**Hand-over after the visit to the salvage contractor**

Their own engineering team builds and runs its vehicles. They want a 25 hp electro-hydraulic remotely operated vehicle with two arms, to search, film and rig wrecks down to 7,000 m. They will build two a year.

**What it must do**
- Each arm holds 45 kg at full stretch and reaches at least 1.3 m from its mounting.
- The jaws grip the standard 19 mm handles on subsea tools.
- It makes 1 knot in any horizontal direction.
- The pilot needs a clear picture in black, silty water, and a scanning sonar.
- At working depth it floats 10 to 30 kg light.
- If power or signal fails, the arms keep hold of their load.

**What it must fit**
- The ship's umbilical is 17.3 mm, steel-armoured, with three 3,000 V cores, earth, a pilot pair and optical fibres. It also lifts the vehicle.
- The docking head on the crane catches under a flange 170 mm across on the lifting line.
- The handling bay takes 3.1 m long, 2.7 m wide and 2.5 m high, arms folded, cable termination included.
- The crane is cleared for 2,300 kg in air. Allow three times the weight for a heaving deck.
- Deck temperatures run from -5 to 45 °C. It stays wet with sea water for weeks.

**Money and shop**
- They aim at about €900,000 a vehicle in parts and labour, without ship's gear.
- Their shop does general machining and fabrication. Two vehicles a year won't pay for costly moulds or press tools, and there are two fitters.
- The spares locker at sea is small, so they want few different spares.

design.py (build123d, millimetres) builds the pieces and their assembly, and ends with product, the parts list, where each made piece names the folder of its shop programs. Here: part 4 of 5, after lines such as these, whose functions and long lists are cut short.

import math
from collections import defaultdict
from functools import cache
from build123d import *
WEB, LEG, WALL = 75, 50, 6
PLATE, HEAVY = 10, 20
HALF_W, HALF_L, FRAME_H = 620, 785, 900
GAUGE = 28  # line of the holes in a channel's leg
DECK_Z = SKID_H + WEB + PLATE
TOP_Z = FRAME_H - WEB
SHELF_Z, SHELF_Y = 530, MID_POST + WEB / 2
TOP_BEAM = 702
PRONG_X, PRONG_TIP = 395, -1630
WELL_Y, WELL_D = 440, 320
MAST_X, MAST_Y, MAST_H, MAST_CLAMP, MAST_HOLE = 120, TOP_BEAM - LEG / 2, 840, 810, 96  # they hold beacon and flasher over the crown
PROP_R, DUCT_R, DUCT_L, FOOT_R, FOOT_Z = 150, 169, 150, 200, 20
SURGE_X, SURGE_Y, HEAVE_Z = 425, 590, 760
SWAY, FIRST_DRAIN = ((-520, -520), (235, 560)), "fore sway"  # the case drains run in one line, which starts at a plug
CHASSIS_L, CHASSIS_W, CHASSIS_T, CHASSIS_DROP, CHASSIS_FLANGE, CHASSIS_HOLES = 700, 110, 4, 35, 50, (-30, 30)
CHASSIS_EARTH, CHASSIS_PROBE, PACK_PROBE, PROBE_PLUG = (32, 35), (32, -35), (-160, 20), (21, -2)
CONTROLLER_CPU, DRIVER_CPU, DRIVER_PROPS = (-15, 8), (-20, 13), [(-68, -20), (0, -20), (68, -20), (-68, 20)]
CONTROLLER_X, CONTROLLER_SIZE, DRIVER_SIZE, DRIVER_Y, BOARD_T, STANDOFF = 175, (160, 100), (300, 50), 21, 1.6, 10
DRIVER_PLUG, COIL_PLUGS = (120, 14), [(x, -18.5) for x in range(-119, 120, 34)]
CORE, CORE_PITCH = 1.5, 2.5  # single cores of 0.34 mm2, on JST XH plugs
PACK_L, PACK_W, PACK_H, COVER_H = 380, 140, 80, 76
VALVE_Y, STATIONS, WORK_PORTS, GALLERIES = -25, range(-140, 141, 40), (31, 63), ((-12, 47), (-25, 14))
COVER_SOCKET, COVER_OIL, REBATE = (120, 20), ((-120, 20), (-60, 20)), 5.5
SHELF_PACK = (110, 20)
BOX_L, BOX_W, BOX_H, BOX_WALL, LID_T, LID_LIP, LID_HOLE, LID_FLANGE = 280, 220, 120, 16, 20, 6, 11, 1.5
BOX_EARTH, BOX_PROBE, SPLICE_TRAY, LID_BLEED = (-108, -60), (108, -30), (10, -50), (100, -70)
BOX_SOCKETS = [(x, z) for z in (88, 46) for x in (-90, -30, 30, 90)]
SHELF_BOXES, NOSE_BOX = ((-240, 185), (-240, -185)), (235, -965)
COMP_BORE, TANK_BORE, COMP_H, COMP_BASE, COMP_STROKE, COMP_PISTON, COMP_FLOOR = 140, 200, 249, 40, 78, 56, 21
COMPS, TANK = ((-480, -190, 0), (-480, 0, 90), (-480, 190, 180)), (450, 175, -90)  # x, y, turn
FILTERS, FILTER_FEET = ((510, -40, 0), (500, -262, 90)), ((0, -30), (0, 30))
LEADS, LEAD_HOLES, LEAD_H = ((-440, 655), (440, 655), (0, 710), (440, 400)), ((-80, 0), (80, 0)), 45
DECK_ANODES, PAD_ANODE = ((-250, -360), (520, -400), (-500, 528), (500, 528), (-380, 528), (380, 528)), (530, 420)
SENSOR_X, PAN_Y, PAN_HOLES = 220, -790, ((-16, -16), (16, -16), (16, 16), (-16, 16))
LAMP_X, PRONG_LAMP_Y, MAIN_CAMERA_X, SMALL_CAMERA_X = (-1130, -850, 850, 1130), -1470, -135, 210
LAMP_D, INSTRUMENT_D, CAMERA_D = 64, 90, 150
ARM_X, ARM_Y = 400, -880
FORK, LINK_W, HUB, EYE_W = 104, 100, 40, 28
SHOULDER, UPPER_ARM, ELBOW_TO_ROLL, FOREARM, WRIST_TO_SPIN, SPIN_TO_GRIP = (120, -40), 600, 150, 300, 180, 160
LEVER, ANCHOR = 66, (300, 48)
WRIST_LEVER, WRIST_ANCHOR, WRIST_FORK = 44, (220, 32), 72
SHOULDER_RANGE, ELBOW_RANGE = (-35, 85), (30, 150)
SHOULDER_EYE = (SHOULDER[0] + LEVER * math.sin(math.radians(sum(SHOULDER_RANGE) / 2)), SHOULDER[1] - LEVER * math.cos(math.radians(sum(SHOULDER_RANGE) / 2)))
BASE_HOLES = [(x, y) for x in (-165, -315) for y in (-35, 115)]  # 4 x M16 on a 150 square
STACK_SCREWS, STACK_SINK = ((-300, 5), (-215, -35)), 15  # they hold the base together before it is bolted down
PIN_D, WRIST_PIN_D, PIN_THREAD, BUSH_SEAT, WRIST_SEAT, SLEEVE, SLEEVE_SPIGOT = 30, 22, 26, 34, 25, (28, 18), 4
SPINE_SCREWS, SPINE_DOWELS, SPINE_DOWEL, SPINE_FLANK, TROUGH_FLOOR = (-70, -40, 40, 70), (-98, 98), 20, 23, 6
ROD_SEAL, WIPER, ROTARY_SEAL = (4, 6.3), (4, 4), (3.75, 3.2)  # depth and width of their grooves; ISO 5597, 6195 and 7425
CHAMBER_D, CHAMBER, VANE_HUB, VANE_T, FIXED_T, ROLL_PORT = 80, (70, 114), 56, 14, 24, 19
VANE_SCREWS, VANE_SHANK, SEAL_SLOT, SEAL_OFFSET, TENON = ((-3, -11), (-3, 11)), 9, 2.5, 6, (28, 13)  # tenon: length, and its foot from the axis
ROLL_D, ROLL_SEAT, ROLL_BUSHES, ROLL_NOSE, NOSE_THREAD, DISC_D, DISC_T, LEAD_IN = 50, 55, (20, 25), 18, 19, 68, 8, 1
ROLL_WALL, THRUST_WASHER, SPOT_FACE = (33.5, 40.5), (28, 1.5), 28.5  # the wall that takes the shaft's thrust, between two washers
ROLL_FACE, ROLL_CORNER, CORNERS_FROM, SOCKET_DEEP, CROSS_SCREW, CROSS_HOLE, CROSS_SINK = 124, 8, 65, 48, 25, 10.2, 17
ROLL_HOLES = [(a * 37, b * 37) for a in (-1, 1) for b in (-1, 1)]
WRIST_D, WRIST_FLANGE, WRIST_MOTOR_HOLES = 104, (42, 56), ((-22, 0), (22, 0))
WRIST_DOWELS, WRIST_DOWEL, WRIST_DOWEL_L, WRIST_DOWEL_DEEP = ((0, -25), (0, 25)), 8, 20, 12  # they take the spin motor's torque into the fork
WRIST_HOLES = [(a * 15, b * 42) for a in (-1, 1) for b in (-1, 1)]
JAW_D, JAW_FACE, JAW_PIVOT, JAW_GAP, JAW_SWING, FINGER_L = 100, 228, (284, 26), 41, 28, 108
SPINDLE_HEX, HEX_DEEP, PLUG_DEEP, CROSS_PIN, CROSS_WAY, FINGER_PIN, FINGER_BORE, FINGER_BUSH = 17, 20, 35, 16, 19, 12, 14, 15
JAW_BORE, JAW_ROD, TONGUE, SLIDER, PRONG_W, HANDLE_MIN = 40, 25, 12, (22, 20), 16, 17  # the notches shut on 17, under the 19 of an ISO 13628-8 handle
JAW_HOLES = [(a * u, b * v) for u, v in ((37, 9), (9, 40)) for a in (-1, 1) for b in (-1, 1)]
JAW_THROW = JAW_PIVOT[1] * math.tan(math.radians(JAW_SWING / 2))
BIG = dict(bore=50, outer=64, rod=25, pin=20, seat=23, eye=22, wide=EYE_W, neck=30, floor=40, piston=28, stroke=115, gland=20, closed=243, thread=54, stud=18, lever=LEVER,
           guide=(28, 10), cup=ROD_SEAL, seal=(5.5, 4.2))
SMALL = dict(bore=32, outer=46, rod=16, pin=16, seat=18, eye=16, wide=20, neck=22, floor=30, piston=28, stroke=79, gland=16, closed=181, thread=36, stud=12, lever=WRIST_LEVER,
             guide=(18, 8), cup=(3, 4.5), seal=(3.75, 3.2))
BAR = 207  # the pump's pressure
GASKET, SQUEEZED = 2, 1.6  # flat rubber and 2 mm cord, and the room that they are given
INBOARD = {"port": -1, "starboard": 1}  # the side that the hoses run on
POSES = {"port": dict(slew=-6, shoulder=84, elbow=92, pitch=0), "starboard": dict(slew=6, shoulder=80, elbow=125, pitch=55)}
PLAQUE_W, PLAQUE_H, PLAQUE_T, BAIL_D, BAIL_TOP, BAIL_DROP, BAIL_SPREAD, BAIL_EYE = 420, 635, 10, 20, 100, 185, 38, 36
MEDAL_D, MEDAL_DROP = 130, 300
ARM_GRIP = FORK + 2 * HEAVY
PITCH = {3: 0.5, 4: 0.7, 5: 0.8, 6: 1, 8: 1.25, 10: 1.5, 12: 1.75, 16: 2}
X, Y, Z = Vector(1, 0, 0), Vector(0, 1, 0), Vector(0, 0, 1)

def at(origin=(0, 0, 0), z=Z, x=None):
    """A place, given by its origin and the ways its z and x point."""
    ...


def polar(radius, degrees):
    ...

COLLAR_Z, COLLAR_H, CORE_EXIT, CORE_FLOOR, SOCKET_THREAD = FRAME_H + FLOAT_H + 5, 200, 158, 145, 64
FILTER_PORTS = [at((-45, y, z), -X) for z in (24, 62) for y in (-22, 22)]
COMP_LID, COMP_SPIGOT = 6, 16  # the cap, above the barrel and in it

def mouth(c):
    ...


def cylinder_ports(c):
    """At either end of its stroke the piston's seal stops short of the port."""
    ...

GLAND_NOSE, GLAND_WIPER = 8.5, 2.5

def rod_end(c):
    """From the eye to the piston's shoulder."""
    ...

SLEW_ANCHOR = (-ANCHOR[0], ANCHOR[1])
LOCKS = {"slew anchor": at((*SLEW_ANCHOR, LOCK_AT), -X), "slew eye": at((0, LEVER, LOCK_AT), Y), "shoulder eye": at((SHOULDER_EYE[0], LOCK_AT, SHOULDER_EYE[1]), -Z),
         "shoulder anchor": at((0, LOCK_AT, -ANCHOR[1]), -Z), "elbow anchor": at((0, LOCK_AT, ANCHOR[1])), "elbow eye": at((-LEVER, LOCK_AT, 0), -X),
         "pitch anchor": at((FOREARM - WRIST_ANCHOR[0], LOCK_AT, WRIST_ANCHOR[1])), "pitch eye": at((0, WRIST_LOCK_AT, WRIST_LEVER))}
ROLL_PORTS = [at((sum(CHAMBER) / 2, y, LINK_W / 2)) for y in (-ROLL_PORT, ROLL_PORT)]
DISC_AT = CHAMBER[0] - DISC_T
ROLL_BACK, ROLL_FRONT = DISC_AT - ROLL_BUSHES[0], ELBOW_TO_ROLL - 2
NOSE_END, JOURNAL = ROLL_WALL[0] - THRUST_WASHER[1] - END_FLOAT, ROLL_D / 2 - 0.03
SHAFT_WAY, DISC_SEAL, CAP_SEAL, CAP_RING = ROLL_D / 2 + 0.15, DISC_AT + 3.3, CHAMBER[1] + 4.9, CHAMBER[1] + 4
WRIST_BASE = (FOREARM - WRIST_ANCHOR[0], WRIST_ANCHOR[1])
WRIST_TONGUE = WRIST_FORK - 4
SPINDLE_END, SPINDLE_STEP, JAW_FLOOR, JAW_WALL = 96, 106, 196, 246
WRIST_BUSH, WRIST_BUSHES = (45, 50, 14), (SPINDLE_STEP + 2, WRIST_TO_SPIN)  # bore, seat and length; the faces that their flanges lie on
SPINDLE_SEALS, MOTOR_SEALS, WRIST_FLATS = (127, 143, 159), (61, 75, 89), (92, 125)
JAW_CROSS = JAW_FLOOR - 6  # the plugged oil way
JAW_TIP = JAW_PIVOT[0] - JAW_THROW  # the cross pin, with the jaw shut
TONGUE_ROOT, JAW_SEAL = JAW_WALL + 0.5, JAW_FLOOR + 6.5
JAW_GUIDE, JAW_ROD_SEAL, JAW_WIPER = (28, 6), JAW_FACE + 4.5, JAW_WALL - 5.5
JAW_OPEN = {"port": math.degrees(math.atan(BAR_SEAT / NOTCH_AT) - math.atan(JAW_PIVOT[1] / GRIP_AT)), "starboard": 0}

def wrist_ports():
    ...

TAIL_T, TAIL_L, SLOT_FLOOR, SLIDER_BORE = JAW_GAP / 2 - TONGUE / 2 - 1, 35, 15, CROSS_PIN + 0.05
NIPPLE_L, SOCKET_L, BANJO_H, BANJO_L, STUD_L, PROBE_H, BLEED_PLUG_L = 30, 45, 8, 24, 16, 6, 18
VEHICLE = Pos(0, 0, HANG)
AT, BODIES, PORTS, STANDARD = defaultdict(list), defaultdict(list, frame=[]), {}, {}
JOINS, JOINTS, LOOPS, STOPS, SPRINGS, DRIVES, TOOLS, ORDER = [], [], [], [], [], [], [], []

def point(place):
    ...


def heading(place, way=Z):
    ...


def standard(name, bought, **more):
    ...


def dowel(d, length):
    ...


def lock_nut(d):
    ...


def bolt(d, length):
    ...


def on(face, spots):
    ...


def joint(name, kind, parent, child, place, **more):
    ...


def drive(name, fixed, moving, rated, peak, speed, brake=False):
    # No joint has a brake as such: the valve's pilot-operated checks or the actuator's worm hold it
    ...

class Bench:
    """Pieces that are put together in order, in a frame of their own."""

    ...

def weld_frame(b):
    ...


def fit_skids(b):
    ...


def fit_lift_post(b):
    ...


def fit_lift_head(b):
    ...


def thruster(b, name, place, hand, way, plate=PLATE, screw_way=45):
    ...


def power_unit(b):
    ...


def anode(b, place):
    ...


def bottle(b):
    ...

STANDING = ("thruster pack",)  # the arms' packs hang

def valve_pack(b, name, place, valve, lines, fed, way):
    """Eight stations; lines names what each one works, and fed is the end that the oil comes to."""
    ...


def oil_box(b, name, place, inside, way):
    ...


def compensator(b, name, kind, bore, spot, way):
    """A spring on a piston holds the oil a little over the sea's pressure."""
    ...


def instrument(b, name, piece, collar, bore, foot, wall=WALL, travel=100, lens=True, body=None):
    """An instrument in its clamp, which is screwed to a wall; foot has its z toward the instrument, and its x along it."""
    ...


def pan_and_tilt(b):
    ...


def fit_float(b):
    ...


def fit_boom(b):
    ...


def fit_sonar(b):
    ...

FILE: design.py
def cylinder(b, name, size, kind, anchor, eye, axis, ports, hoses, parent, way, rate):
    """A cylinder from an anchor on its parent to the eye on a crank, which it turns at a rate in degrees a second; ports is the side that its banjos are on, and hoses the way that they look."""
    along = (eye - anchor).normalized()
    out = axis.cross(along) * math.copysign(1, axis.cross(along).dot(ports))
    barrel, rod = name + " barrel", name + " rod"
    c, length = b.aside(name + " cylinder", at(anchor, along, out), barrel), (eye - anchor).length
    tip, end = Pos(0, 0, length), Pos(0, 0, mouth(size))
    bush = f"Bush {size['pin']}x{size['wide']}"
    gland = c.aside(name + " gland", end)
    gland.put(f"Guide bush {size['rod']}x{size['guide'][1]}", Pos(0, 0, -size["gland"]), -Z, 40, press=gland.put(kind + " gland"))
    gland.seal(f"Rod seal {size['rod']}", at(z=-Z))
    gland.seal(f"Wiper {size['rod']}", Pos(0, 0, GLAND_WIPER))
    gland.ring(size["bore"] - 2.5, 1.5, Pos(0, 0, 2.55 - size["gland"]), hard=True)
    r = c.aside(rod, tip, rod)
    r.put(bush, at((0, -size["wide"] / 2, 0), Y), press=r.put(kind + " rod"))
    r.add(gland, -Z, 400)
    piston = Pos(0, 0, -rod_end(size) - size["piston"])
    moving = r.put(kind + " piston", piston, -Z)
    r.seal(f"Piston seal {size['bore']}", piston * Pos(0, 0, size["piston"] / 2))
    fixed = c.put(kind + " barrel")
    c.put(bush, at((0, -size["wide"] / 2, 0), Y), press=fixed)
    c.add(r)
    for line, port in zip("AB", cylinder_ports(size)):
        c.fit("Banjo", at(port.position, X, heading(at(anchor, along, out).inverse(), hoses)), f"{name} {line}")
    b.add(c, way)
    joint(barrel, "hinge", parent, barrel, b.frame * at(anchor, axis))
    joint(name + " ram", "slide", barrel, rod, c.frame, range=[round(size["closed"] - length, 2), round(size["closed"] + size["stroke"] - length, 2)])
    # Rated: pulling, 45 degrees off the crank's best place. Peak: pushing, square to the crank
    pull, push = (BAR / 10 * math.pi / 4 * (size["bore"] ** 2 - d**2) * size["lever"] / 1000 for d in (size["rod"], 0))
    drive(name, fixed, moving, round(0.7 * pull, -1), round(push, -1), rate, True)


def pivot(b, piece, place, grip, body):
    """A headed pin from the +z side, with a washer and a bolt at its other end."""
    b.put(piece, place * Pos(0, 0, grip / 2), travel=grip + 20, body=body)
    far = place * at((0, 0, -grip / 2), -Z)
    b.put("Pin washer", far, travel=40, body=body)
    b.put(bolt(12, 25), far * Pos(0, 0, 3), travel=40, body=body)


def bushes(b, bore, place, width, link, body=None):
    for side in (1, -1):
        b.put(f"Flanged bush {bore}", place * at((0, 0, side * width / 2), side * Z), travel=60, body=body, press=link)


def pressed_pin(b, d, length, place, link, body):
    b.put(dowel(d, length), place * Pos(0, 0, -length / 2), travel=length + 30, body=body, press=link)


def cylinder_pin(b, d, length, place, lock, body, closes=None):
    """It slides in and a set screw holds it; an M8 screw in its end draws it out."""
    b.put(f"Pull dowel {d}x{length}", place * Pos(0, 0, -length / 2), travel=length + 30, body=body)
    grub = 12 if d == BIG["pin"] else 8
    b.put(standard(f"Set screw M6x{grub}", f"ISO4026 M6x{grub}"), lock * Pos(0, 0, d / 2 - 0.015 + grub), travel=45, body=body)
    if closes:
        LOOPS.append({"between": [closes, body], "at": point(b.frame * place), "axis": heading(b.frame * place)})


def hand(b, side, frame):
    """Wrist fork, spin motor, spindle and jaw; frame is the wrist's, at its pin."""
    wrist, spin, piston = (f"{side} {part}" for part in ("wrist", "hand", "jaw piston"))
    axial = at(z=X, x=Z)
    w = b.aside(wrist, frame * axial, wrist)
    fork = w.put("Wrist fork", axial.inverse())
    bushes(w, WRIST_PIN_D, at(z=Y), WRIST_TONGUE, fork)
    for place in on(Pos(0, 0, WRIST_FLANGE[1]), WRIST_DOWELS):
        pressed_pin(w, WRIST_DOWEL, WRIST_DOWEL_L, place, fork, wrist)
    motor = w.unit([("Wrist motor", wrist), ("Wrist motor shaft", spin)])
    for z in MOTOR_SEALS:
        w.ring(72, 2, Pos(0, 0, z), hard=True)
    w.screws(8, 45, at((0, 0, 22), -Z), WRIST_MOTOR_HOLES, 100)
    h = w.aside(side + " spindle", body=spin)
    spindle = h.put("Jaw spindle")
    # Two taper plugs shut the drilled oil ways
    h.put("Sealing plug", at((0, 0, SPINDLE_END + HEX_DEEP + 4), -Z))
    h.put("Sealing plug", at((0, JAW_D / 2 - 0.5, JAW_CROSS), Y))
    for z in SPINDLE_SEALS:
        h.seal("Rotary seal 45", Pos(0, 0, z))
    hosed = Rot(0, 0, 90 + 90 * INBOARD[side])  # the starboard housing is turned half round
    s = h.aside(side + " wrist housing", hosed, wrist)
    housing = s.put("Wrist housing")
    for z, way in zip(WRIST_BUSHES, (-Z, Z)):
        s.put("Flanged bush 45", at((0, 0, z), way), travel=80, press=housing)
    h.add(s, -Z)
    h.put("Spindle nut", Pos(0, 0, SPINDLE_END), -Z)
    for line, port in zip(("spin A", "spin B", "jaw A", "jaw B"), wrist_ports()):
        h.fit("Banjo", hosed * port * Rot(0, 0, 180), f"{side} {line}", body=wrist)
    swung = JAW_SWING / 2 - JAW_OPEN[side]
    out = JAW_THROW - JAW_PIVOT[1] * math.tan(math.radians(swung))
    p = h.aside(piston, Pos(0, 0, out), piston)
    ram = p.put("Jaw piston")
    p.seal(f"Piston seal {JAW_BORE}", Pos(0, 0, JAW_SEAL))
    h.add(p)
    j = h.aside(side + " jaw body")
    body = j.put("Jaw body")
    j.put(f"Guide bush {JAW_ROD}x{JAW_GUIDE[1]}", Pos(0, 0, JAW_FACE - 3), -Z, 40, press=body)
    j.seal(f"Rod seal {JAW_ROD}", at((0, 0, JAW_ROD_SEAL + ROD_SEAL[1]), -Z))
    j.seal(f"Wiper {JAW_ROD}", Pos(0, 0, JAW_WIPER))
    j.ring(58, 2, Pos(0, 0, JAW_FACE - SQUEEZED / 2))
    h.add(j)
    h.screws(8, 30, Pos(0, 0, JAW_WALL), JAW_HOLES, 70)
    cross, halves, fingers = at((0, 0, JAW_TIP + out), Y, Z), {"upper": Location(), "lower": Rot(0, 0, 180)}, []
    for half, turn in halves.items():
        h.put("Slider", turn * cross * Rot(0, 0, -swung) * Pos(0, 0, TONGUE / 2 + 0.5), X, 80, f"{side} {half} slider")
    pressed_pin(h, CROSS_PIN, 40, cross, ram, piston)
    for half, turn in halves.items():
        place, finger, slider = turn * at((JAW_PIVOT[1], 0, JAW_PIVOT[0]), Y, Z) * Rot(0, 0, JAW_OPEN[side]), f"{side} {half} finger", f"{side} {half} slider"
        slot, pin = Vector(*polar(1, 90 - JAW_SWING / 2)), h.frame * turn * cross * Rot(0, 0, -swung) * Pos(0, 0, TONGUE / 2 + TAIL_T / 2)
        f = h.aside(finger, place, finger)
        fingers.append(f.put("Finger"))
        for end in (1, -1):
            f.put("Bush 12x15", at((0, 0, end * (JAW_GAP / 2 - 0.5 - FINGER_BUSH)), end * Z), travel=40, press=fingers[-1])
        h.add(f, slot, 100)
        pressed_pin(h, FINGER_PIN, 60, place, body, spin)
        joint(finger, "hinge", spin, finger, h.frame * place)
        joint(slider, "hinge", piston, slider, pin)
        # Both ends of the slider run in the slot
        LOOPS.extend({"between": [finger, slider], "type": "slot", "at": point(pin * Pos(0, v, 0)), "axis": heading(pin), "along": heading(pin, Y)} for v in (-5, 5))
    w.add(h)
    w.screws(6, 25, at((0, 0, WRIST_FLANGE[0]), -Z), WRIST_HOLES, 100)
    joint(side + " spin", "hinge", wrist, spin, w.frame * Pos(0, 0, WRIST_TO_SPIN))
    joint(side + " jaw", "slide", spin, piston, w.frame * Pos(0, 0, JAW_FLOOR), range=[round(-out, 2) + 0, round(2 * JAW_THROW - out, 2)])
    drive(side + " spin", *motor, 150, 165, 120)
    # Rated: shutting, which gives 3.5 kN in the V of each finger. Peak: opening
    drive(side + " jaw", spindle, ram, *(round(BAR / 10 * math.pi / 4 * (JAW_BORE**2 - d**2), -2) for d in (JAW_ROD, 0)), 6.5, True)
    TOOLS.append({"on": body, "at": point(w.frame * Pos(0, 0, WRIST_TO_SPIN + SPIN_TO_GRIP)), "payload_kg": 45})
    return w, fingers


def roll_actuator(b, side, frame):
    elbow, forearm, axial = side + " elbow", side + " forearm", at(z=X)
    e = b.aside(elbow, frame * axial, elbow)
    housing = e.put("Elbow housing", axial.inverse())
    bushes(e, PIN_D, at(z=X), LINK_W, housing)
    e.put("Thrust washer", Pos(0, 0, ROLL_WALL[1]))
    e.put(f"Roll bush {ROLL_D}x{ROLL_BUSHES[0]}", Pos(0, 0, ROLL_BACK), press=housing)
    d = e.aside(side + " seal disc")
    d.put("Seal disc")
    d.seal("Rotary seal 50", Pos(0, 0, DISC_SEAL))
    d.ring(DISC_D - 3, 2, Pos(0, 0, DISC_AT + 4), hard=True)
    d.put("Hub seal", Pos(0, 0, CHAMBER[0] - SQUEEZED))
    e.add(d)
    middle = Pos(0, 0, sum(CHAMBER) / 2)
    v = e.aside(side + " fixed vane", middle)
    v.put("Fixed vane")
    v.put("Fixed vane seal", at((SEAL_OFFSET + GASKET / 2, 0, 0), -X, Z), -Y)
    e.add(v)
    top = middle * at((0, LINK_W / 2, 0), Y)
    e.several("Bonded seal", on(top, VANE_SCREWS), travel=30)
    e.several("Fitted screw", on(top * Pos(0, 0, 1), VANE_SCREWS), travel=40)
    s = e.aside(side + " roll shaft", body=forearm)
    shaft = s.put("Roll shaft")
    s.put("Moving vane", middle, -Y)
    s.put("Moving vane seal", middle * at((GASKET / 2, 0, 0), -X, Z), -Y)
    e.add(s)
    c = e.aside(side + " roll cap")
    cap = c.put("Roll cap")
    c.put(f"Roll bush {ROLL_D}x{ROLL_BUSHES[1]}", Pos(0, 0, ROLL_FRONT - ROLL_BUSHES[1]), press=cap)
    c.put("Hub seal", at((0, 0, CHAMBER[1] + SQUEEZED), -Z))
    c.seal("Rotary seal 50", Pos(0, 0, CAP_SEAL))
    c.ring(CHAMBER_D - 3, 2, Pos(0, 0, CAP_RING), hard=True)
    e.add(c)
    e.screws(10, 35, Pos(0, 0, ROLL_FRONT - 11), ROLL_HOLES, 70)
    e.put("Thrust washer", at((0, 0, ROLL_WALL[0]), -Z))
    e.put("Thrust disc", at((0, 0, NOSE_END), -Z), body=forearm)
    e.screws(10, 20, at((0, 0, NOSE_END - 4), -Z), travel=150, body=forearm)
    for line, port in zip("AB", ROLL_PORTS):
        near = port.position.Y * INBOARD[side] > 0
        e.fit("Banjo", axial.inverse() * port * Rot(0, 0, (110 if near else 180) * INBOARD[side]), f"{side} roll {line}")
    joint(side + " roll", "hinge", elbow, forearm, e.frame * Pos(0, 0, ELBOW_TO_ROLL), range=[-135, 135])
    drive(side + " roll", housing, shaft, 200, 275, 40, True)
    return e


LINKS = {}

def arm(b, side, x):
    pose = POSES[side]
    yoke, upper, elbow, forearm, wrist = (f"{side} {link}" for link in ("yoke", "upper arm", "elbow", "forearm", "wrist"))
    a = b.aside(side + " arm", at((x, ARM_Y, DECK_Z + ARM_GRIP / 2), Z, -Y), travel=300)
    f = {"frame": Location(), yoke: Rot(0, 0, pose["slew"])}
    f[upper] = f[yoke] * Pos(SHOULDER[0], 0, SHOULDER[1]) * Rot(0, -pose["shoulder"], 0)
    f[elbow] = f[upper] * Pos(UPPER_ARM, 0, 0) * Rot(0, pose["elbow"], 0)
    f[forearm] = f[elbow] * Pos(ELBOW_TO_ROLL, 0, 0)
    f[wrist] = f[forearm] * Pos(FOREARM, 0, 0) * Rot(0, -pose["pitch"], 0)
    LINKS[side] = {body: a.frame * frame for body, frame in f.items()}
    across = Vector(heading(f[yoke], Y))
    inboard = across * INBOARD[side]

    def pin(body, u, v):
        return f[body] * at((u, 0, v), Y)

    def axis(name, parent, child, place, low, high, now):
        joint(f"{side} {name}", "hinge", parent, child, a.frame * place, range=[low - now, high - now])

    # Base, yoke and slew cylinder
    a.put("Base plate", Pos(0, 0, -ARM_GRIP / 2))
    a.put("Base block")
    a.screws(8, 25, at((0, 0, 9 - ARM_GRIP / 2), -Z), [(u, -v) for u, v in STACK_SCREWS])
    anchor, eye = Pos(*SLEW_ANCHOR), f[yoke] * Pos(0, LEVER, 0)
    cylinder(a, side + " slew", BIG, "Arm", anchor.position, eye.position, Z, Y, X, "frame", Z, 20)
    a.put("Base sleeve", Pos(*BASE_HOLES[1], -FORK / 2 - SLEEVE_SPIGOT))
    y = a.aside(yoke, f[yoke], yoke)
    block = y.put("Slew yoke")
    bushes(y, PIN_D, Location(), LINK_W, block)
    bushes(y, PIN_D, at((SHOULDER[0], 0, SHOULDER[1]), Y), LINK_W, block)
    a.add(y, X)
    cylinder_pin(a, 20, 100, eye, f[yoke] * LOCKS["slew eye"], yoke, side + " slew rod")
    a.put("Base top plate", Pos(0, 0, FORK / 2))
    cylinder_pin(a, 20, 140, anchor, LOCKS["slew anchor"], "frame")
    pivot(a, "Arm pin", Location(), ARM_GRIP, "frame")
    a.screws(8, 35, Pos(0, 0, ARM_GRIP / 2), STACK_SCREWS)
    axis("slew", "frame", yoke, Location(), -60, 60, pose["slew"])

    # Upper arm, with the shoulder's cylinder below its spine and the elbow's above
    middle = f[upper] * Pos(UPPER_ARM / 2, 0, 0)
    u = a.aside(upper, body=upper)
    spine, cheeks = u.put("Upper arm spine", middle), [middle * at((0, way * FORK / 2, 0), way * Y) for way in (1, -1)]
    for cheek in cheeks:
        for s in SPINE_DOWELS:
            pressed_pin(u, SPINE_DOWEL, 2 * HEAVY, cheek * Pos(s, 0), spine, upper)
    for cheek in cheeks:
        u.put("Upper arm cheek", cheek)
        u.screws(6, 25, cheek * Pos(0, 0, HEAVY - 7), [(s, 0) for s in SPINE_SCREWS])
    eyes = {"shoulder": pin(yoke, *SHOULDER_EYE), "elbow": pin(elbow, -LEVER, 0)}
    for name, way, rate in (("shoulder", -1, 20), ("elbow", 1, 25)):
        anchor = pin(upper, UPPER_ARM / 2, way * ANCHOR[1])
        cylinder(u, f"{side} {name}", BIG, "Arm", anchor.position, eyes[name].position, across, Vector(heading(f[upper], way * Z)), inboard, upper, X, rate)
        cylinder_pin(u, 20, 140, anchor, middle * LOCKS[name + " anchor"], upper)
    a.add(u, Vector(heading(f[upper], X)))
    pivot(a, "Arm pin", pin(upper, 0, 0), ARM_GRIP, upper)
    cylinder_pin(a, 20, 100, eyes["shoulder"], f[yoke] * LOCKS["shoulder eye"], yoke, side + " shoulder rod")
    axis("shoulder", yoke, upper, f[upper] * at(z=-Y), *SHOULDER_RANGE, pose["shoulder"])

    # Elbow and forearm
    e = roll_actuator(a, side, f[elbow])
    a.add(e, Vector(heading(e.frame.inverse() * LINKS[side][upper], X)))
    pivot(a, "Arm pin", pin(elbow, 0, 0), ARM_GRIP, upper)
    cylinder_pin(a, 20, 100, eyes["elbow"], f[elbow] * LOCKS["elbow eye"], elbow, side + " elbow rod")
    axis("elbow", upper, elbow, pin(elbow, 0, 0), *ELBOW_RANGE, pose["elbow"])
    a.put("Forearm", f[forearm], X, body=forearm)
    a.screws(10, 80, f[forearm] * at((CROSS_SCREW, LINK_W / 2 - 18, 0), Y), body=forearm)

    # Wrist
    anchor, eye = pin(forearm, *WRIST_BASE), pin(wrist, 0, WRIST_LEVER)
    w, fingers = hand(a, side, f[wrist])
    end = a.aside(side + " wrist and cylinder")
    end.add(w)
    cylinder(end, side + " pitch", SMALL, "Wrist", anchor.position, eye.position, across, Vector(heading(f[forearm], -Z)), inboard, forearm, -Z, 40)
    cylinder_pin(end, 16, 65, eye, f[wrist] * LOCKS["pitch eye"], wrist, side + " pitch rod")
    a.add(end, Vector(heading(f[forearm], Z)))
    cylinder_pin(a, 16, 100, anchor, f[forearm] * LOCKS["pitch anchor"], forearm)
    pivot(a, "Wrist pin", pin(wrist, 0, 0), LINK_W, forearm)
    axis("pitch", forearm, wrist, f[wrist] * at(z=-Y), -60, 60, pose["pitch"])

    b.add(a, [3 * Z, 900 * X])
    b.several(bolt(16, 180), on(b.frame.inverse() * a.frame * Pos(0, 0, ARM_GRIP / 2), BASE_HOLES), [200 * Z, -60 * X, math.copysign(500, x) * Y])
    b.several(lock_nut(16), [b.frame.inverse() * a.frame * at((u, v, -ARM_GRIP / 2 - PLATE), -Z) for u, v in BASE_HOLES], travel=120)
    return fingers


def cargo(b, fingers):
    wrist = LINKS["port"]["port wrist"]
    grip = b.frame.inverse() * wrist * Pos(WRIST_TO_SPIN + SPIN_TO_GRIP, 0, 0)
    bail = Pos(grip.position) * Rot(0, 0, POSES["port"]["slew"]) * at(z=-Y)
    plate = bail * Pos(0, -BAIL_DROP, BAIL_D / 2)
    held = (("Plaque stay", bail), ("Plaque stay", bail * Rot(0, 180, 0)), ("Plaque", plate), ("Medallion", plate * Pos(0, -MEDAL_DROP, PLAQUE_T)))
    parts = [b.place(piece, place, "port lower finger") for piece, place in held]
    b.steps.append({"put": parts, "from": heading(wrist, X), "travel": 200})
    b.put("Grab bar", bail * at((-BAIL_TOP / 2, 0, 0), X), travel=BAIL_TOP + 20, body="port lower finger", press=parts[:2], rests=fingers[1])


THRUSTERS = ("starboard surge", "fore heave", "fore sway", "aft sway", "aft heave", "port surge")
BOX_LINES = {"termination box": ("fibre", "motor", "transformer", "umbilical", None, None, None, "oil"),
             "transformer box": (None, None, "3000 V", "120 V", "oil", None, None, None),
             "starboard box": ("lamp 1", "lamp 2", "main camera", "sonar", "starboard flood", "oil", "trunk", "pan"),
             "port box": ("tilt", "low light camera", "lamp 3", "lamp 4", "pilot camera", "trunk", "oil", "port flood")}


def fit_shelf(b):
    shelf = Pos(0, 0, SHELF_Z)
    valve_pack(b, "thruster pack", shelf * Pos(*SHELF_PACK) * Rot(0, 0, 180), "Servo valve", (None, *reversed(THRUSTERS), None), -1, [450 * Z])
    for k, aside in ((0, 230), (2, -1), (1, 1)):
        compensator(b, f"compensator {k + 1}", "Compensator", COMP_BORE, COMPS[k], aside * Y)
    oil_box(b, "termination box", shelf * Pos(*SHELF_BOXES[0]) * Rot(0, 0, 180), "Terminal rail", [3 * Z, -700 * Y])
    oil_box(b, "transformer box", shelf * Pos(*SHELF_BOXES[1]), "Transformer", [3 * Z, -700 * Y])
    compensator(b, "reservoir", "Reservoir", TANK_BORE, TANK, 30 * Y)
    for name, (x, y, turn), way in zip(("return filter", "pressure filter"), FILTERS, (250 * X, 600 * Z)):
        place = shelf * Pos(x, y) * Rot(0, 0, turn)
        b.put(name.capitalize(), place, [3 * Z, way])
        b.screws(8, 25, place * at((0, 0, -PLATE), -Z), FILTER_FEET)
        for k, port in enumerate(FILTER_PORTS):
            b.port(f"{name} {k + 1}", place * port * Pos(0, 0, 24))


def fit_nose(b):
    for side, way in (("starboard", -1), ("port", 1)):
        oil_box(b, side + " box", Pos(way * NOSE_BOX[0], NOSE_BOX[1], FRAME_H + PLATE), "Signal rail", Z)
        foot = at((way * (PRONG_X - GAUGE), PRONG_LAMP_Y, FRAME_H), Z, -Y)
        instrument(b, side + " flood", "Flood lamp", "Instrument clamp", INSTRUMENT_D, foot, travel=[25 * Z, 80 * way * Y])


def fit_trim(b):
    for x, y in LEADS:
        b.put("Trim lead", Pos(x, y, DECK_Z), travel=100)
        b.several(bolt(10, 60), on(Pos(x, y, DECK_Z + LEAD_H), LEAD_HOLES), travel=80)
    pads = [at((a * PAD_ANODE[0], e * PAD_ANODE[1], TOP_Z - PLATE), -Z) for a in (-1, 1) for e in (-1, 1)]
    for place in on(Pos(0, 0, DECK_Z), DECK_ANODES) + pads:
        anode(b, place)


def assemble():
    b = Bench("vehicle", VEHICLE, travel=200)
    weld_frame(b)
    fit_skids(b)
    fit_shelf(b)
    for end, name in ((1, "Altimeter"), (-1, "Depth gauge")):
        instrument(b, name.lower(), name, "Lamp clamp", LAMP_D, at((-end * SENSOR_X, end * SHELF_Y, SHELF_Z - PLATE - WEB / 2), end * Y, -Z), lens=False)
    fit_lift_post(b)
    power_unit(b)
    bottle(b)
    fit_trim(b)
    fit_nose(b)
    for side, way in (("port", 1), ("starboard", -1)):
        place = at((way * SURGE_X, -SURGE_Y, TOP_Z - PLATE), -Z, way * Y)
        valve_pack(b, side + " pack", place, "Solenoid valve", [f"{side} {f}" for f in FUNCTIONS][::-way] + [None], way, [5 * Z, -600 * way * X])
        thruster(b, side + " surge", at((way * SURGE_X, SURGE_Y, TOP_Z - PLATE - FOOT_R), -Y, Z), "Right" if way > 0 else "Left", [-5 * X, 30 * way * Y, -600 * Z])
    fingers = {side: arm(b, side, x) for side, x in (("port", ARM_X), ("starboard", -ARM_X))}
    for name, end, (x, y) in (("fore", -1, SWAY[0]), ("aft", 1, SWAY[1])):
        thruster(b, name + " heave", at((0, end * WELL_Y, HEAVE_Z), Z, end * Y), "Right" if end > 0 else "Left", [-3 * X, 400 * Z], TOP_BEAM - LEG - WELL_Y - FOOT_R)
        thruster(b, name + " sway", at((x, y, DECK_Z + FOOT_R), X, -Z), "Right" if end > 0 else "Left", [-3 * X, -500 * Z if end < 0 else 500 * Y], screw_way=[45 * Z, 10 * Y, 80 * Z] if end < 0 else 120)
    pan_and_tilt(b)
    fit_float(b)
    for x, name in ((MAST_X, "Beacon"), (-MAST_X, "Flasher")):
        instrument(b, name.lower(), name, "Lamp clamp", LAMP_D, at((x, TOP_BEAM, FRAME_H + MAST_CLAMP), Y, Z), lens=False, travel=60)
    fit_sonar(b)
    fit_boom(b)
    fit_lift_head(b)
    cargo(b, fingers["port"])
    return b.steps



# Rails and what hangs on them:
#   3000 V 3~ 6 A   from the ship, by umbilical and core to the termination box; on to the main motor (4.7 A) and, by 1 A fuses, the transformer (0.7 A).
#   120 V 17 A      transformer to the bottle's fuse block. One way (8 A) feeds the power supply. Another (16 A) feeds the lamp relay, whose two channels come back
#                   to a 4 A fuse for each of the six lamps (2.1 A), so that a flooded lamp takes nothing else with it.
#   24 V 25 A       power supply to the distribution block, and from its fused ways to the controller board (3 A), the three valve driver boards (8 A), multiplexer,
#                   gyro compass, fan, altimeter and depth gauge (1 A), and by the trunks to cameras and sonar (3 A). Each board makes its own 5 V.
#   RS-485          from the controller's inlet plug to the bus bar of the distribution block, and with the 24 V to the inlet plug of each valve driver board.
#   Fibres          through the hybrid penetrator to the splice tray, and on to the multiplexer. The 28 hose only guards the umbilical's 10 core.
#   207 bar 46 L/min  pump, pressure filter, the three packs, return filter, reservoir. Each thruster motor and arm function has one valve and two hoses.
#   0.27 to 0.55 bar over the sea  three compensators feed the four boxes, the main motor with its bell housing and the three valve covers; the reservoir takes
#                   the case drains. Each has a fill coupling, a relief valve and a switch for low oil. Only the bottle and the bought instruments hold air.
#   Earth           the umbilical's earth core goes on with each power cable to a stud in each box and on the chassis. A trunk has 20 cores, other grey cables two to eight.
# Drivers: a valve's two coils (0.5 A each) hang on low-side switches of its pack's board. Pan and tilt (0.85 A) hang on the controller's two bridges,
# and their potentiometers on its analogue inputs. Cameras, sonar, altimeter, depth gauge and gyro compass report to the multiplexer, and that by fibre.
# So do the low oil switches and, by spare cores, the boxes' leak probes; that of the termination box is read on the ship.
# The stop button is at the pilot's desk: it opens the ship's contactor in the 3000 V line, the pump stops, and check valves and worms hold the joints.
# Hoses and cables are tied to the frame every 250 and sleeved where they cross an edge; ties and sleeves are left out

HOSE, LEAD, WIRE, EARTH = "black rubber", "#20242e rubber", "grey plastic", "green and yellow plastic"
PLUS, MINUS = "red plastic", "black plastic"
FUNCTIONS = ("slew", "shoulder", "elbow", "roll", "pitch", "spin", "jaw")
ARM_HOSE, LANE = 8, 10


def way(d, finish, knots):
    """A line through corners (body, point), each rounded as widely as its neighbours allow."""
    sides = [b[1] - a[1] for a, b in zip(knots, knots[1:])]
    halves = [0] + [math.radians(a.get_angle(b)) / 2 for a, b in zip(sides, sides[1:])] + [0]
    radii = [side.length / (math.tan(a) + math.tan(b) + 1e-9) for side, a, b in zip(sides, halves, halves[1:])]
    stations = [(*knots[0], sides[0])]
    for k, (body, corner) in enumerate(knots[1:-1], 1):
        radius, half, a, b = min(radii[k - 1], radii[k], 15 * d), halves[k], sides[k - 1].normalized(), sides[k].normalized()
        apex = [(body, corner + (b - a).normalized() * radius * (1 / math.cos(half) - 1), a + b)] if half > 0.4 else []
        stations += [(body, corner - a * radius * math.tan(half), a), *apex, (body, corner + b * radius * math.tan(half), b)]
    kept = [(*knots[-1], sides[-1])]
    for station in reversed(stations[1:]):
        if min((station[1] - other[1]).length for other in (kept[-1], stations[0])) > d / 2:
            kept.append(station)
    return {"d": d, "finish": finish,
            "through": [[body, [round(v, 2) for v in spot], [round(v, 4) for v in along.normalized()]] for body, spot, along in [stations[0], *reversed(kept)]]}


def knot(via):
    """A corner: (x, y, z) on the frame, or that after the name of a body. An arm's links have their own axes."""
    body, spot = via[0] if len(via) > 3 else "frame", Pos(*via[-3:])
    return body, (LINKS.get(body.split()[0], {}).get(body, VEHICLE) * spot).position


def stub(port, length):
    body, place = PORTS[port]
    return [(body, place.position), (body, (place * Pos(0, 0, length)).position)]


def line(d, finish, start, out, *rest):
    """From a port, so far straight out, by corners, and so far straight into another port."""
    *vias, into, end = rest
    return way(d, finish, stub(start, out) + [knot(via) for via in vias] + stub(end, into)[::-1])


def loom(side, function, hose):
    """A hose's corners in the arm's loom: a loop under the shoulder, up the inboard cheek, a loop round the elbow, a bight under the forearm.

    The bight hangs free between a tie on the elbow housing and one on the forearm. It is 470 long, and the forearm's full roll takes 330.
    """
    rank = FUNCTIONS.index(function) - 1
    row, y = LANE * (-1, 1, 0, -1, 0, 1)[rank], INBOARD[side] * (94 + LANE * (2 * (rank // 3) + (hose == "B")))
    corners = [("yoke", 25 + row, 250), ("yoke", 25 + row, row - 90), ("upper arm", row - 50, row), ("upper arm", 60, row),
               ("upper arm", UPPER_ARM - 130, row), ("upper arm", UPPER_ARM + 30 + row, 55 + row), ("elbow", 50, 65 + row), ("elbow", 150 + row, 50 + row),
               ("elbow", 165 + row, row - 150), ("forearm", 140 - row, row - 150), ("forearm", 150 - row, row + 10)]
    reach = {"shoulder": 3, "elbow": 4, "roll": 6, "pitch": 10}.get(function, len(corners))
    return [(f"{side} {link}", x, y, z) for link, x, z in corners[:reach]]


def drip_loop(x, z):
    """A lamp's cable leaves the boom in a loop that hangs below it."""
    way = math.copysign(1, x)
    return [(x - 130 * way, -1355, z), (x - 70 * way, -1320, 1065), (x, -1235, 1110)]


def inside(port, d, *corners, finish=WIRE):
    """A short cable, in the axes of a pack, a box or the chassis."""
    return way(d, finish, [("frame", (PORTS[port][1] * Pos(corner)).position) for corner in corners])


def probe_lead(port, board, processor, probe, tip=PROBE_H):
    plug = [sum(values) for values in zip(board, processor, PROBE_PLUG)]
    return inside(port, 2, (*plug, STANDOFF + BOARD_T), (*plug, 32), (*probe, 32), (*probe, tip))


def pack_leads(name):
    top, (x, y), (u, v) = STANDOFF + BOARD_T, COVER_SOCKET, DRIVER_PLUG
    leads = [inside(name + " top", 4, (x, y, COVER_H - 11), (x, y, 55), (u, v + DRIVER_Y, 32), (u, v + DRIVER_Y, top)),
             probe_lead(name + " top", (0, DRIVER_Y), DRIVER_CPU, PACK_PROBE, PROBE_H if name in STANDING else COVER_H - PLATE - PROBE_H)]
    for x, (u, v) in zip(STATIONS, COIL_PLUGS):
        # Each valve has a common +24 V between the switched returns of its two coils
        for pin, finish in ((-1, MINUS), (0, PLUS), (1, MINUS)):
            cap, bend = Vector(x, VALVE_Y, 55), Vector(u + pin * CORE_PITCH, v + DRIVER_Y, 55)
            out = (Vector(u, v + DRIVER_Y, 55) - cap).normalized().rotate(Axis.Z, -20 * pin)
            leads.append(inside(name + " top", CORE, cap + out * 7, bend, (bend.X, bend.Y, top), finish=finish))
    return leads


def box_leads(name):
    (x, y), (u, v), mouth = BOX_EARTH, BOX_PROBE, 11 - BOX_W / 2
    leads = [inside(name, 3, (x, y, 20 + STUD_L), (x, y, 66), (-80, -40, 66), (-80, -30 if name == "transformer box" else 0, 66), finish=EARTH)]
    onward = [(u, v, 88), (90, -70, 88), (90, mouth, 88)] if name == "transformer box" else [(u, v, 45), (70, v, 45), (70, 0, 45)]
    leads.append(inside(name, 2, (u, v, 20 + PROBE_H), *onward))
    for (x, z), socket in zip(BOX_SOCKETS, BOX_LINES[name]):
        start, face = (x, mouth, z), 0 if name != "transformer box" else -50 if abs(x) < 70 else -30
        if socket in ("fibre", "umbilical"):
            leads.append(inside(name, 3, start, (x, -60, z), (x / 2, -50, 60), (x / 2, -50, 32)))
        if socket not in (None, "oil", "fibre"):
            leads.append(inside(name, 5, start, *[(x, -70, z), (x, -30, 64), (x, face, 64)] if z > 64 and not face else [(x, face, z)]))
    return leads


def cables():
    rise = [(PORTS["umbilical"][0], (PORTS["umbilical"][1] * Pos(0, 0, z)).position) for z in (0, 420)]
    return [
        way(17.3, "steel", rise),
        inside("umbilical", 10, (0, 0, 0), (0, 0, CORE_EXIT - COLLAR_H - 20), (0, 39, CORE_EXIT - COLLAR_H - 20)),
        # Umbilical core
        line(28, HOSE, "umbilical core", 110, (-130, 330, 1800), (-520, 800, 1700), (-680, 1120, 1210), (-560, 800, 850), (-160, 655, 770), 40, "termination box umbilical"),
        # Pump circuit
        line(28, HOSE, "reservoir 2", 145, (255, -110, 425), 200, "pump in"),
        line(20, HOSE, "pump out", 140, (540, -335, 365), 125, "pressure filter 1"),
        line(20, HOSE, "return filter 1", 100, (270, 40, 795), 135, "reservoir 1"),
        line(16, HOSE, "pressure filter 2", 40, (375, -420, 680), 65, "thruster pack P"),
        line(16, HOSE, "thruster pack T", 20, 20, "return filter 2"),
        line(12, HOSE, "pressure filter 3", 60, 60, "port pack P"),
        line(12, HOSE, "port pack T", 75, (400, -85, 695), 50, "return filter 4"),
        line(12, HOSE, "pressure filter 4", 140, (-150, -395, 610), 65, "starboard pack P"),
        line(12, HOSE, "starboard pack T", 30, (-240, -300, 755), (160, -210, 575), 10, "return filter 3"),
        # Thrusters
        line(14, HOSE, "valve starboard surge A", 55, (-85, 360, 565), 95, "starboard surge A"),
        line(14, HOSE, "valve starboard surge B", 110, 300, "starboard surge B"),
        line(14, HOSE, "valve fore heave A", 65, (-30, 115, 400), (110, -320, 640), (200, -325, 790), 100, "fore heave A"),
        line(14, HOSE, "valve fore heave B", 130, (210, -35, 760), (225, -220, 655), (180, -285, 830), 140, "fore heave B"),
        line(14, HOSE, "valve fore sway A", 135, (50, 110, 465), (-100, -255, 385), 80, "fore sway A"),
        line(14, HOSE, "valve fore sway B", 140, (35, 110, 505), (-150, -260, 385), 90, "fore sway B"),
        line(14, HOSE, "valve aft sway A", 25, 90, "aft sway A"),
        line(14, HOSE, "valve aft sway B", 25, (280, 340, 385), 85, "aft sway B"),
        line(14, HOSE, "valve aft heave A", 20, (180, 445, 830), 95, "aft heave A"),
        line(14, HOSE, "valve aft heave B", 25, (175, 265, 775), 120, "aft heave B"),
        line(14, HOSE, "valve port surge A", 90, 80, "port surge A"),
        line(14, HOSE, "valve port surge B", 25, 80, "port surge B"),
        # Port arm
        line(ARM_HOSE, HOSE, "valve port jaw A", 30, *loom("port", "jaw", "A"), 30, "port jaw A"),
        line(ARM_HOSE, HOSE, "valve port jaw B", 29, *loom("port", "jaw", "B"), ("port forearm", 225, -124, -36), 5, "port jaw B"),
        line(ARM_HOSE, HOSE, "valve port spin A", 29, *loom("port", "spin", "A"), 5, "port spin A"),
        line(ARM_HOSE, HOSE, "valve port spin B", 35, *loom("port", "spin", "B"), 15, "port spin B"),
        line(ARM_HOSE, HOSE, "valve port pitch A", 32, *loom("port", "pitch", "A"), 29, "port pitch A"),
        line(ARM_HOSE, HOSE, "valve port pitch B", 30, *loom("port", "pitch", "B"), 25, "port pitch B"),
        line(ARM_HOSE, HOSE, "valve port roll A", 35, (335, -860, 520), *loom("port", "roll", "A"), 50, "port roll A"),
        line(ARM_HOSE, HOSE, "valve port roll B", 40, (315, -880, 490), *loom("port", "roll", "B"), 100, "port roll B"),
        line(ARM_HOSE, HOSE, "valve port elbow A", 30, (265, -795, 705), *loom("port", "elbow", "A"), 85, "port elbow A"),
        line(ARM_HOSE, HOSE, "valve port elbow B", 40, (245, -800, 780), *loom("port", "elbow", "B"), 105, "port elbow B"),
        line(ARM_HOSE, HOSE, "valve port shoulder A", 35, *loom("port", "shoulder", "A"), 50, "port shoulder A"),
        line(ARM_HOSE, HOSE, "valve port shoulder B", 30, *loom("port", "shoulder", "B"), 220, "port shoulder B"),
        line(ARM_HOSE, HOSE, "valve port slew A", 50, (570, -705, 240), 20, "port slew A"),
        line(ARM_HOSE, HOSE, "valve port slew B", 70, 55, "port slew B"),
        # Starboard arm
        line(ARM_HOSE, HOSE, "valve starboard jaw A", 49, *loom("starboard", "jaw", "A"), ("starboard forearm", 245, 118, 26), 45, "starboard jaw A"),
        line(ARM_HOSE, HOSE, "valve starboard jaw B", 45, *loom("starboard", "jaw", "B"), 30, "starboard jaw B"),
        line(ARM_HOSE, HOSE, "valve starboard spin A", 45, *loom("starboard", "spin", "A"), 25, "starboard spin A"),
        line(ARM_HOSE, HOSE, "valve starboard spin B", 50, *loom("starboard", "spin", "B"), 30, "starboard spin B"),
        line(ARM_HOSE, HOSE, "valve starboard pitch A", 24, *loom("starboard", "pitch", "A"), ("starboard forearm", 105, 86, -97), 39, "starboard pitch A"),
        line(ARM_HOSE, HOSE, "valve starboard pitch B", 27, *loom("starboard", "pitch", "B"), ("starboard forearm", 166, 83, -52), 56, "starboard pitch B"),
        line(ARM_HOSE, HOSE, "valve starboard roll A", 28, (-311, -689, 644), *loom("starboard", "roll", "A"), ("starboard upper arm", 616, 73, -72), 28, "starboard roll A"),
        line(ARM_HOSE, HOSE, "valve starboard roll B", 55, (-305, -875, 585), *loom("starboard", "roll", "B"), 55, "starboard roll B"),
        line(ARM_HOSE, HOSE, "valve starboard elbow A", 35, (-310, -860, 510), *loom("starboard", "elbow", "A"), 60, "starboard elbow A"),
        line(ARM_HOSE, HOSE, "valve starboard elbow B", 75, (-260, -825, 620), *loom("starboard", "elbow", "B"), 55, "starboard elbow B"),
        line(ARM_HOSE, HOSE, "valve starboard shoulder A", 35, *loom("starboard", "shoulder", "A"), 50, "starboard shoulder A"),
        line(ARM_HOSE, HOSE, "valve starboard shoulder B", 35, *loom("starboard", "shoulder", "B"), 190, "starboard shoulder B"),
        line(ARM_HOSE, HOSE, "valve starboard slew A", 30, (-250, -680, 230), 30, "starboard slew A"),
        line(ARM_HOSE, HOSE, "valve starboard slew B", 50, 55, "starboard slew B"),
        # Power and signals
        line(16, LEAD, "termination box motor", 65, (-410, 390, 460), 105, "motor power"),
        line(12, LEAD, "termination box transformer", 50, (-235, 385, 705), (-250, -350, 725), 85, "transformer box 3000 V"),
        line(12, LEAD, "transformer box 120 V", 40, (215, -370, 385), 120, "bottle 120 V"),
        line(10, LEAD, "termination box fibre", 85, (490, -60, 375), 65, "bottle fibre"),
        line(14, LEAD, "bottle port box", 90, (500, -350, 330), (315, -750, 700), (335, -800, 870), (370, -860, 885), (365, -1195, 840), (330, -1200, 900), (315, -1180, 950), 50, "port box trunk"),
        line(14, LEAD, "bottle starboard box", 65, (305, -670, 560), (335, -730, 865), (380, -865, 850), (30, -985, 895), (-15, -1050, 975), 95, "starboard box trunk"),
        line(10, LEAD, "bottle thruster pack", 70, (615, -135, 560), 75, "thruster pack"),
        line(10, LEAD, "bottle port pack", 45, 100, "port pack"),
        line(10, LEAD, "bottle starboard pack", 45, (505, -275, 300), 65, "starboard pack"),
        line(8, LEAD, "bottle altimeter", 60, (165, 260, 550), 35, "altimeter"),
        line(8, LEAD, "bottle depth gauge", 45, (355, -395, 470), 70, "depth gauge"),
        line(6, LEAD, "compensator 1 switch", 20, (375, -255, 335), 120, "bottle alarms"),
        line(6, LEAD, "compensator 2 switch", 50, (290, -255, 370), 150, "bottle alarms"),
        line(6, LEAD, "compensator 3 switch", 20, (245, -150, 480), 125, "bottle alarms"),
        line(6, LEAD, "reservoir switch", 30, 60, "bottle alarms"),
        # Lamps, cameras and sonar
        line(9, LEAD, "starboard box lamp 1", 15, (-400, -1355, 1152), *drip_loop(-1130, 1152), 60, "lamp 1"),
        line(9, LEAD, "starboard box lamp 2", 15, (-400, -1355, 1164), *drip_loop(-850, 1164), 60, "lamp 2"),
        line(9, LEAD, "starboard box starboard flood", 10, 10, "starboard flood"),
        line(9, LEAD, "port box lamp 4", 15, (400, -1355, 1152), *drip_loop(1130, 1152), 60, "lamp 4"),
        line(9, LEAD, "port box lamp 3", 25, (400, -1355, 1164), *drip_loop(850, 1164), 60, "lamp 3"),
        line(9, LEAD, "port box port flood", 10, 10, "port flood"),
        line(9, LEAD, "starboard box main camera", 15, 15, "main camera"),
        line(9, LEAD, "port box low light camera", 15, 15, "low light camera"),
        line(9, LEAD, "starboard box sonar", 20, 35, "sonar"),
        line(8, LEAD, "starboard box pan", 65, (25, -1035, 910), (-120, -910, 805), 60, "pan"),
        # These two hang in a loop ahead of the pan actuator, which pays out as they wind round it
        line(8, LEAD, "port box tilt", 55, (30, -1090, 930), (35, -1020, 895), (40, -960, 590), (50, -860, 790), ("pan", 50, -730, 720), 30, "tilt"),
        line(8, LEAD, "port box pilot camera", 45, (50, -1125, 965), (50, -1020, 895), (55, -960, 590), (65, -860, 790), ("pan", 60, -750, 720), 130, "pilot camera"),
        # Compensating oil
        line(10, HOSE, "compensator 1 1", 15, (-400, -520, 610), (-245, -1220, 800), 55, "starboard box oil"),
        line(10, HOSE, "compensator 1 2", 50, 70, "transformer box oil"),
        line(10, HOSE, "compensator 2 1", 30, (-265, -50, 725), (-220, -630, 770), (-435, -910, 895), (-260, -935, 875), (-80, -980, 880), (145, -1145, 1015), 55, "port box oil"),
        line(10, HOSE, "compensator 3 1", 50, 70, "termination box oil"),
        line(10, HOSE, "compensator 3 2", 100, (-555, 365, 455), 40, "motor oil"),
        line(10, HOSE, "compensator 2 2", 55, (-370, -135, 760), 100, "starboard pack oil 1"),
        line(10, HOSE, "starboard pack oil 2", 55, (-50, -270, 615), (95, -25, 730), 70, "thruster pack oil 2"),
        line(10, HOSE, "thruster pack oil 1", 45, 80, "port pack oil 1"),
        # Case drains: the thrusters in one line, and the pump
        line(12, HOSE, "fore sway drain 2", 50, (-220, -415, 730), 45, "fore heave drain 1"),
        line(12, HOSE, "fore heave drain 2", 5, (175, -410, 1020), (-325, -205, 710), (-175, 310, 680), 235, "starboard surge drain 1"),
        line(12, HOSE, "starboard surge drain 2", 105, (-325, 395, 810), (-140, 420, 895), 25, "aft heave drain 2"),
        line(12, HOSE, "aft heave drain 1", 20, (195, 440, 840), 45, "aft sway drain 1"),
        line(12, HOSE, "aft sway drain 2", 110, (345, 400, 530), 45, "port surge drain 2"),
        line(12, HOSE, "port surge drain 1", 170, (445, 340, 695), 120, "reservoir 4"),
        line(12, HOSE, "pump drain", 35, (355, 365, 425), 35, "reservoir 3"),
        # In the bottle
        line(4, WIRE, "bottle 120 V inside", 77, (332, -195, 229), 22, "fuse block 2"),
        line(4, WIRE, "fuse block 6", 16, 15, "lamp relay 4"),
        line(4, WIRE, "fuse block 5", 16, 29, "power supply 4"),
        line(4, WIRE, "lamp relay 1", 16, 16, "fuse block 7"),
        line(4, WIRE, "lamp relay 2", 16, 16, "fuse block 8"),
        line(4, WIRE, "bottle port box inside", 82, 14, "fuse block 1"),
        line(4, WIRE, "bottle starboard box inside", 82, 14, "fuse block 3"),
        line(4, WIRE, "power supply 1", 24, (34, -66, 220), 24, "distribution block 9"),
        line(4, WIRE, "distribution block 12", 42, (144, -196, 211), 68, "controller supply"),
        line(4, WIRE, "bottle thruster pack inside", 82, 15, "distribution block 1"),
        line(4, WIRE, "bottle port pack inside", 82, 15, "distribution block 2"),
        line(4, WIRE, "bottle starboard pack inside", 65, 18, "distribution block 3"),
        line(3, WIRE, "bottle port box inside", 74, 63, "distribution block 4"),
        line(3, WIRE, "bottle starboard box inside", 70, (224, -69, 200), 11, "distribution block 5"),
        line(3, WIRE, "bottle altimeter inside", 83, (251, -56, 211), 19, "distribution block 6"),
        line(3, WIRE, "bottle depth gauge inside", 74, (260, -190, 203), (199, -138, 197), 11, "distribution block 7"),
        line(3, WIRE, "distribution block 8", 24, (147, -68, 224), (84, -98, 288), 14, "multiplexer 7"),
        line(3, WIRE, "distribution block 10", 12, (-54, -211, 241), 14, "gyro compass 4"),
        line(CORE, PLUS, "distribution block 11", 11, (-94, -197, 228), 12, "fan plus"),
        line(CORE, MINUS, "0 V bar", 13, (-94, -199, 226), 12, "fan minus"),
        line(3, WIRE, "bottle fibre inside", 82, 13, "multiplexer 4"),
        line(3, WIRE, "bottle altimeter inside", 82, 10, "multiplexer 2"),
        line(3, WIRE, "bottle depth gauge inside", 82, 11, "multiplexer 3"),
        line(3, WIRE, "bottle alarms inside", 82, 11, "multiplexer 9"),
        line(3, WIRE, "gyro compass 2", 12, 33, "multiplexer 6"),
        line(3, WIRE, "multiplexer 1", 23, 6, "controller multiplexer"),
        line(3, WIRE, "controller lamps", 54, 18, "lamp relay 5"),
        line(3, WIRE, "controller pan", 9, 70, "bottle starboard box inside"),
        line(3, WIRE, "controller tilt", 8, 64, "bottle port box inside"),
        line(3, WIRE, "multiplexer 8", 10, 88, "bottle starboard box inside"),
        line(3, WIRE, "multiplexer 5", 35, 199, "bottle port box inside"),
        probe_lead("chassis", (CONTROLLER_X, 0), CONTROLLER_CPU, CHASSIS_PROBE),
        way(3, EARTH, stub("bottle 120 V inside", 70) + [("frame", (PORTS["chassis"][1] * Pos(*CHASSIS_EARTH, z)).position) for z in (-50, -CHASSIS_T - STUD_L)]),
        *[lead for name in ("thruster pack", "port pack", "starboard pack") for lead in pack_leads(name)],
        *[lead for name in BOX_LINES for lead in box_leads(name)],
    ]


def show():
    def arm_at(side, *values):
        return {f"{side} {function}": value for function, value in zip(FUNCTIONS, values)}

    def running(step):
        return {name: 720 * step * (-1) ** k for k, name in enumerate(("pump", *THRUSTERS))}

    poses = ((arm_at("port", 22, -30, -45, 0, -15, 0, 0) | arm_at("starboard", -35, -65, -85, 80, -30, 180, 12), 35, -10),
             (arm_at("port", 10, -18, -30, 0, -12, 0, 0) | arm_at("starboard", -15, -35, -70, -60, -70, 360, 0), -20, 30),
             (arm_at("port", 0, 0, 0, 0, 0, 0, 0) | arm_at("starboard", 0, 0, 0, 0, 0, 360, 0), 0, 0))
    return [{"light": True, "seconds": 0.4}] + [{"move": arms | running(k) | {"pan": pan, "tilt": tilt}, "seconds": 2} for k, (arms, pan, tilt) in enumerate(poses, 1)]


# ---------------------------------------------------------------- the product

ALU, STRONG, SHEET = "aluminium 6061-T6", "aluminium 7075-T6", "aluminium 5052-H32"
STEEL, TITANIUM, BRONZE, ACETAL = "stainless steel 316", "titanium grade 2", "phosphor bronze", "acetal (POM)"
PH_STEEL = "stainless steel 17-4PH"  # bought and machined in condition H1150
BLACK, ANODISED, BRIGHT, YELLOW = "#1d1a24 paint", "#2a2833 anodised aluminium", "stainless steel", "#f2cc14 plastic"


def thread(male, d, pitch, start, end):
    return {"male": male, "d": d, "pitch": pitch, "from": list(start), "to": list(end)}


def axial(male, d, pitch, start, end):
    return [thread(male, d, pitch, (0, 0, start), (0, 0, end))]


def tapped(d, spots, start, end):
    return [thread(False, d, PITCH[d], (u, v, start), (u, v, end)) for u, v in spots]


def made(material, finish, *names, **more):
    return {name: {"folder": name.lower().replace(" ", "_"), "material": material, "finish": finish, **more} for name in names}


def bought(name, what, finish, material, grams, **more):
    return {name: {"bought": what, "finish": finish, "material": material, "grams": grams, **more}}


def optics(name, what, finish, lens, grams):
    return bought(name, what, finish, TITANIUM, grams) | bought(name + " lens", what, lens, "glass", grams // 8)


def seals(name, what):
    return bought(name, what, "blue rubber", "TPU", 3)


def cylinder_pieces(kind, c):
    def weight(bore, seat, length):
        return round(math.pi / 4 * (seat**2 - bore**2) * length * 0.008)

    end = -rod_end(c)
    return (made(ALU, ANODISED, kind + " barrel", threads=axial(False, c["thread"], 1.5, mouth(c), mouth(c) - c["gland"] + 9))
            | made(ALU, ANODISED, kind + " gland", threads=axial(True, c["thread"], 1.5, -2.5, 9 - c["gland"]))
            | made(STEEL, BRIGHT, kind + " rod", threads=axial(True, c["stud"], 1.5, end - 3, end - c["piston"] + 3))
            | made(BRONZE, "bronze", kind + " piston", threads=axial(False, c["stud"], 1.5, c["piston"], 0))
            | bought(f"Bush {c['pin']}x{c['wide']}", f"composite bush {c['pin']} x {c['seat']} x {c['wide']}", "bronze", BRONZE, weight(c["pin"], c["seat"], c["wide"]))
            | bought(f"Guide bush {c['rod']}x{c['guide'][1]}", f"composite bush {c['rod']} x {c['guide'][0]} x {c['guide'][1]}", "bronze", BRONZE, weight(c["rod"], *c["guide"]))
            | seals(f"Rod seal {c['rod']}", f"polyurethane U-cup {c['rod']} x {c['rod'] + 2 * c['cup'][0]} x {c['cup'][1]} with its back-up ring, 400 bar")
            | seals(f"Wiper {c['rod']}", f"polyurethane wiper {c['rod']} x {c['rod'] + 8} x 4")
            | seals(f"Piston seal {c['bore']}", f"polyurethane piston seal {c['bore']} x {c['bore'] - 2 * c['seal'][0]:g} x {c['seal'][1]}, 400 bar"))


def compensator_pieces(kind, bore):
    return (made(ALU, ANODISED, kind + " body", threads=axial(False, bore + 6, 2, COMP_H, COMP_H - 18))
            | made(ACETAL, "black plastic", kind + " cap", threads=axial(True, bore + 6, 2, -4, -COMP_SPIGOT))
            | made(ALU, ANODISED, kind + " piston") | made("stainless steel 304", BRIGHT, kind + " spring")
            | bought(f"Guide band {bore}", f"split PTFE guide band 5.6 x 1.5, for a bore of {bore}", "brown plastic", "PTFE", bore // 17, flexible=True))
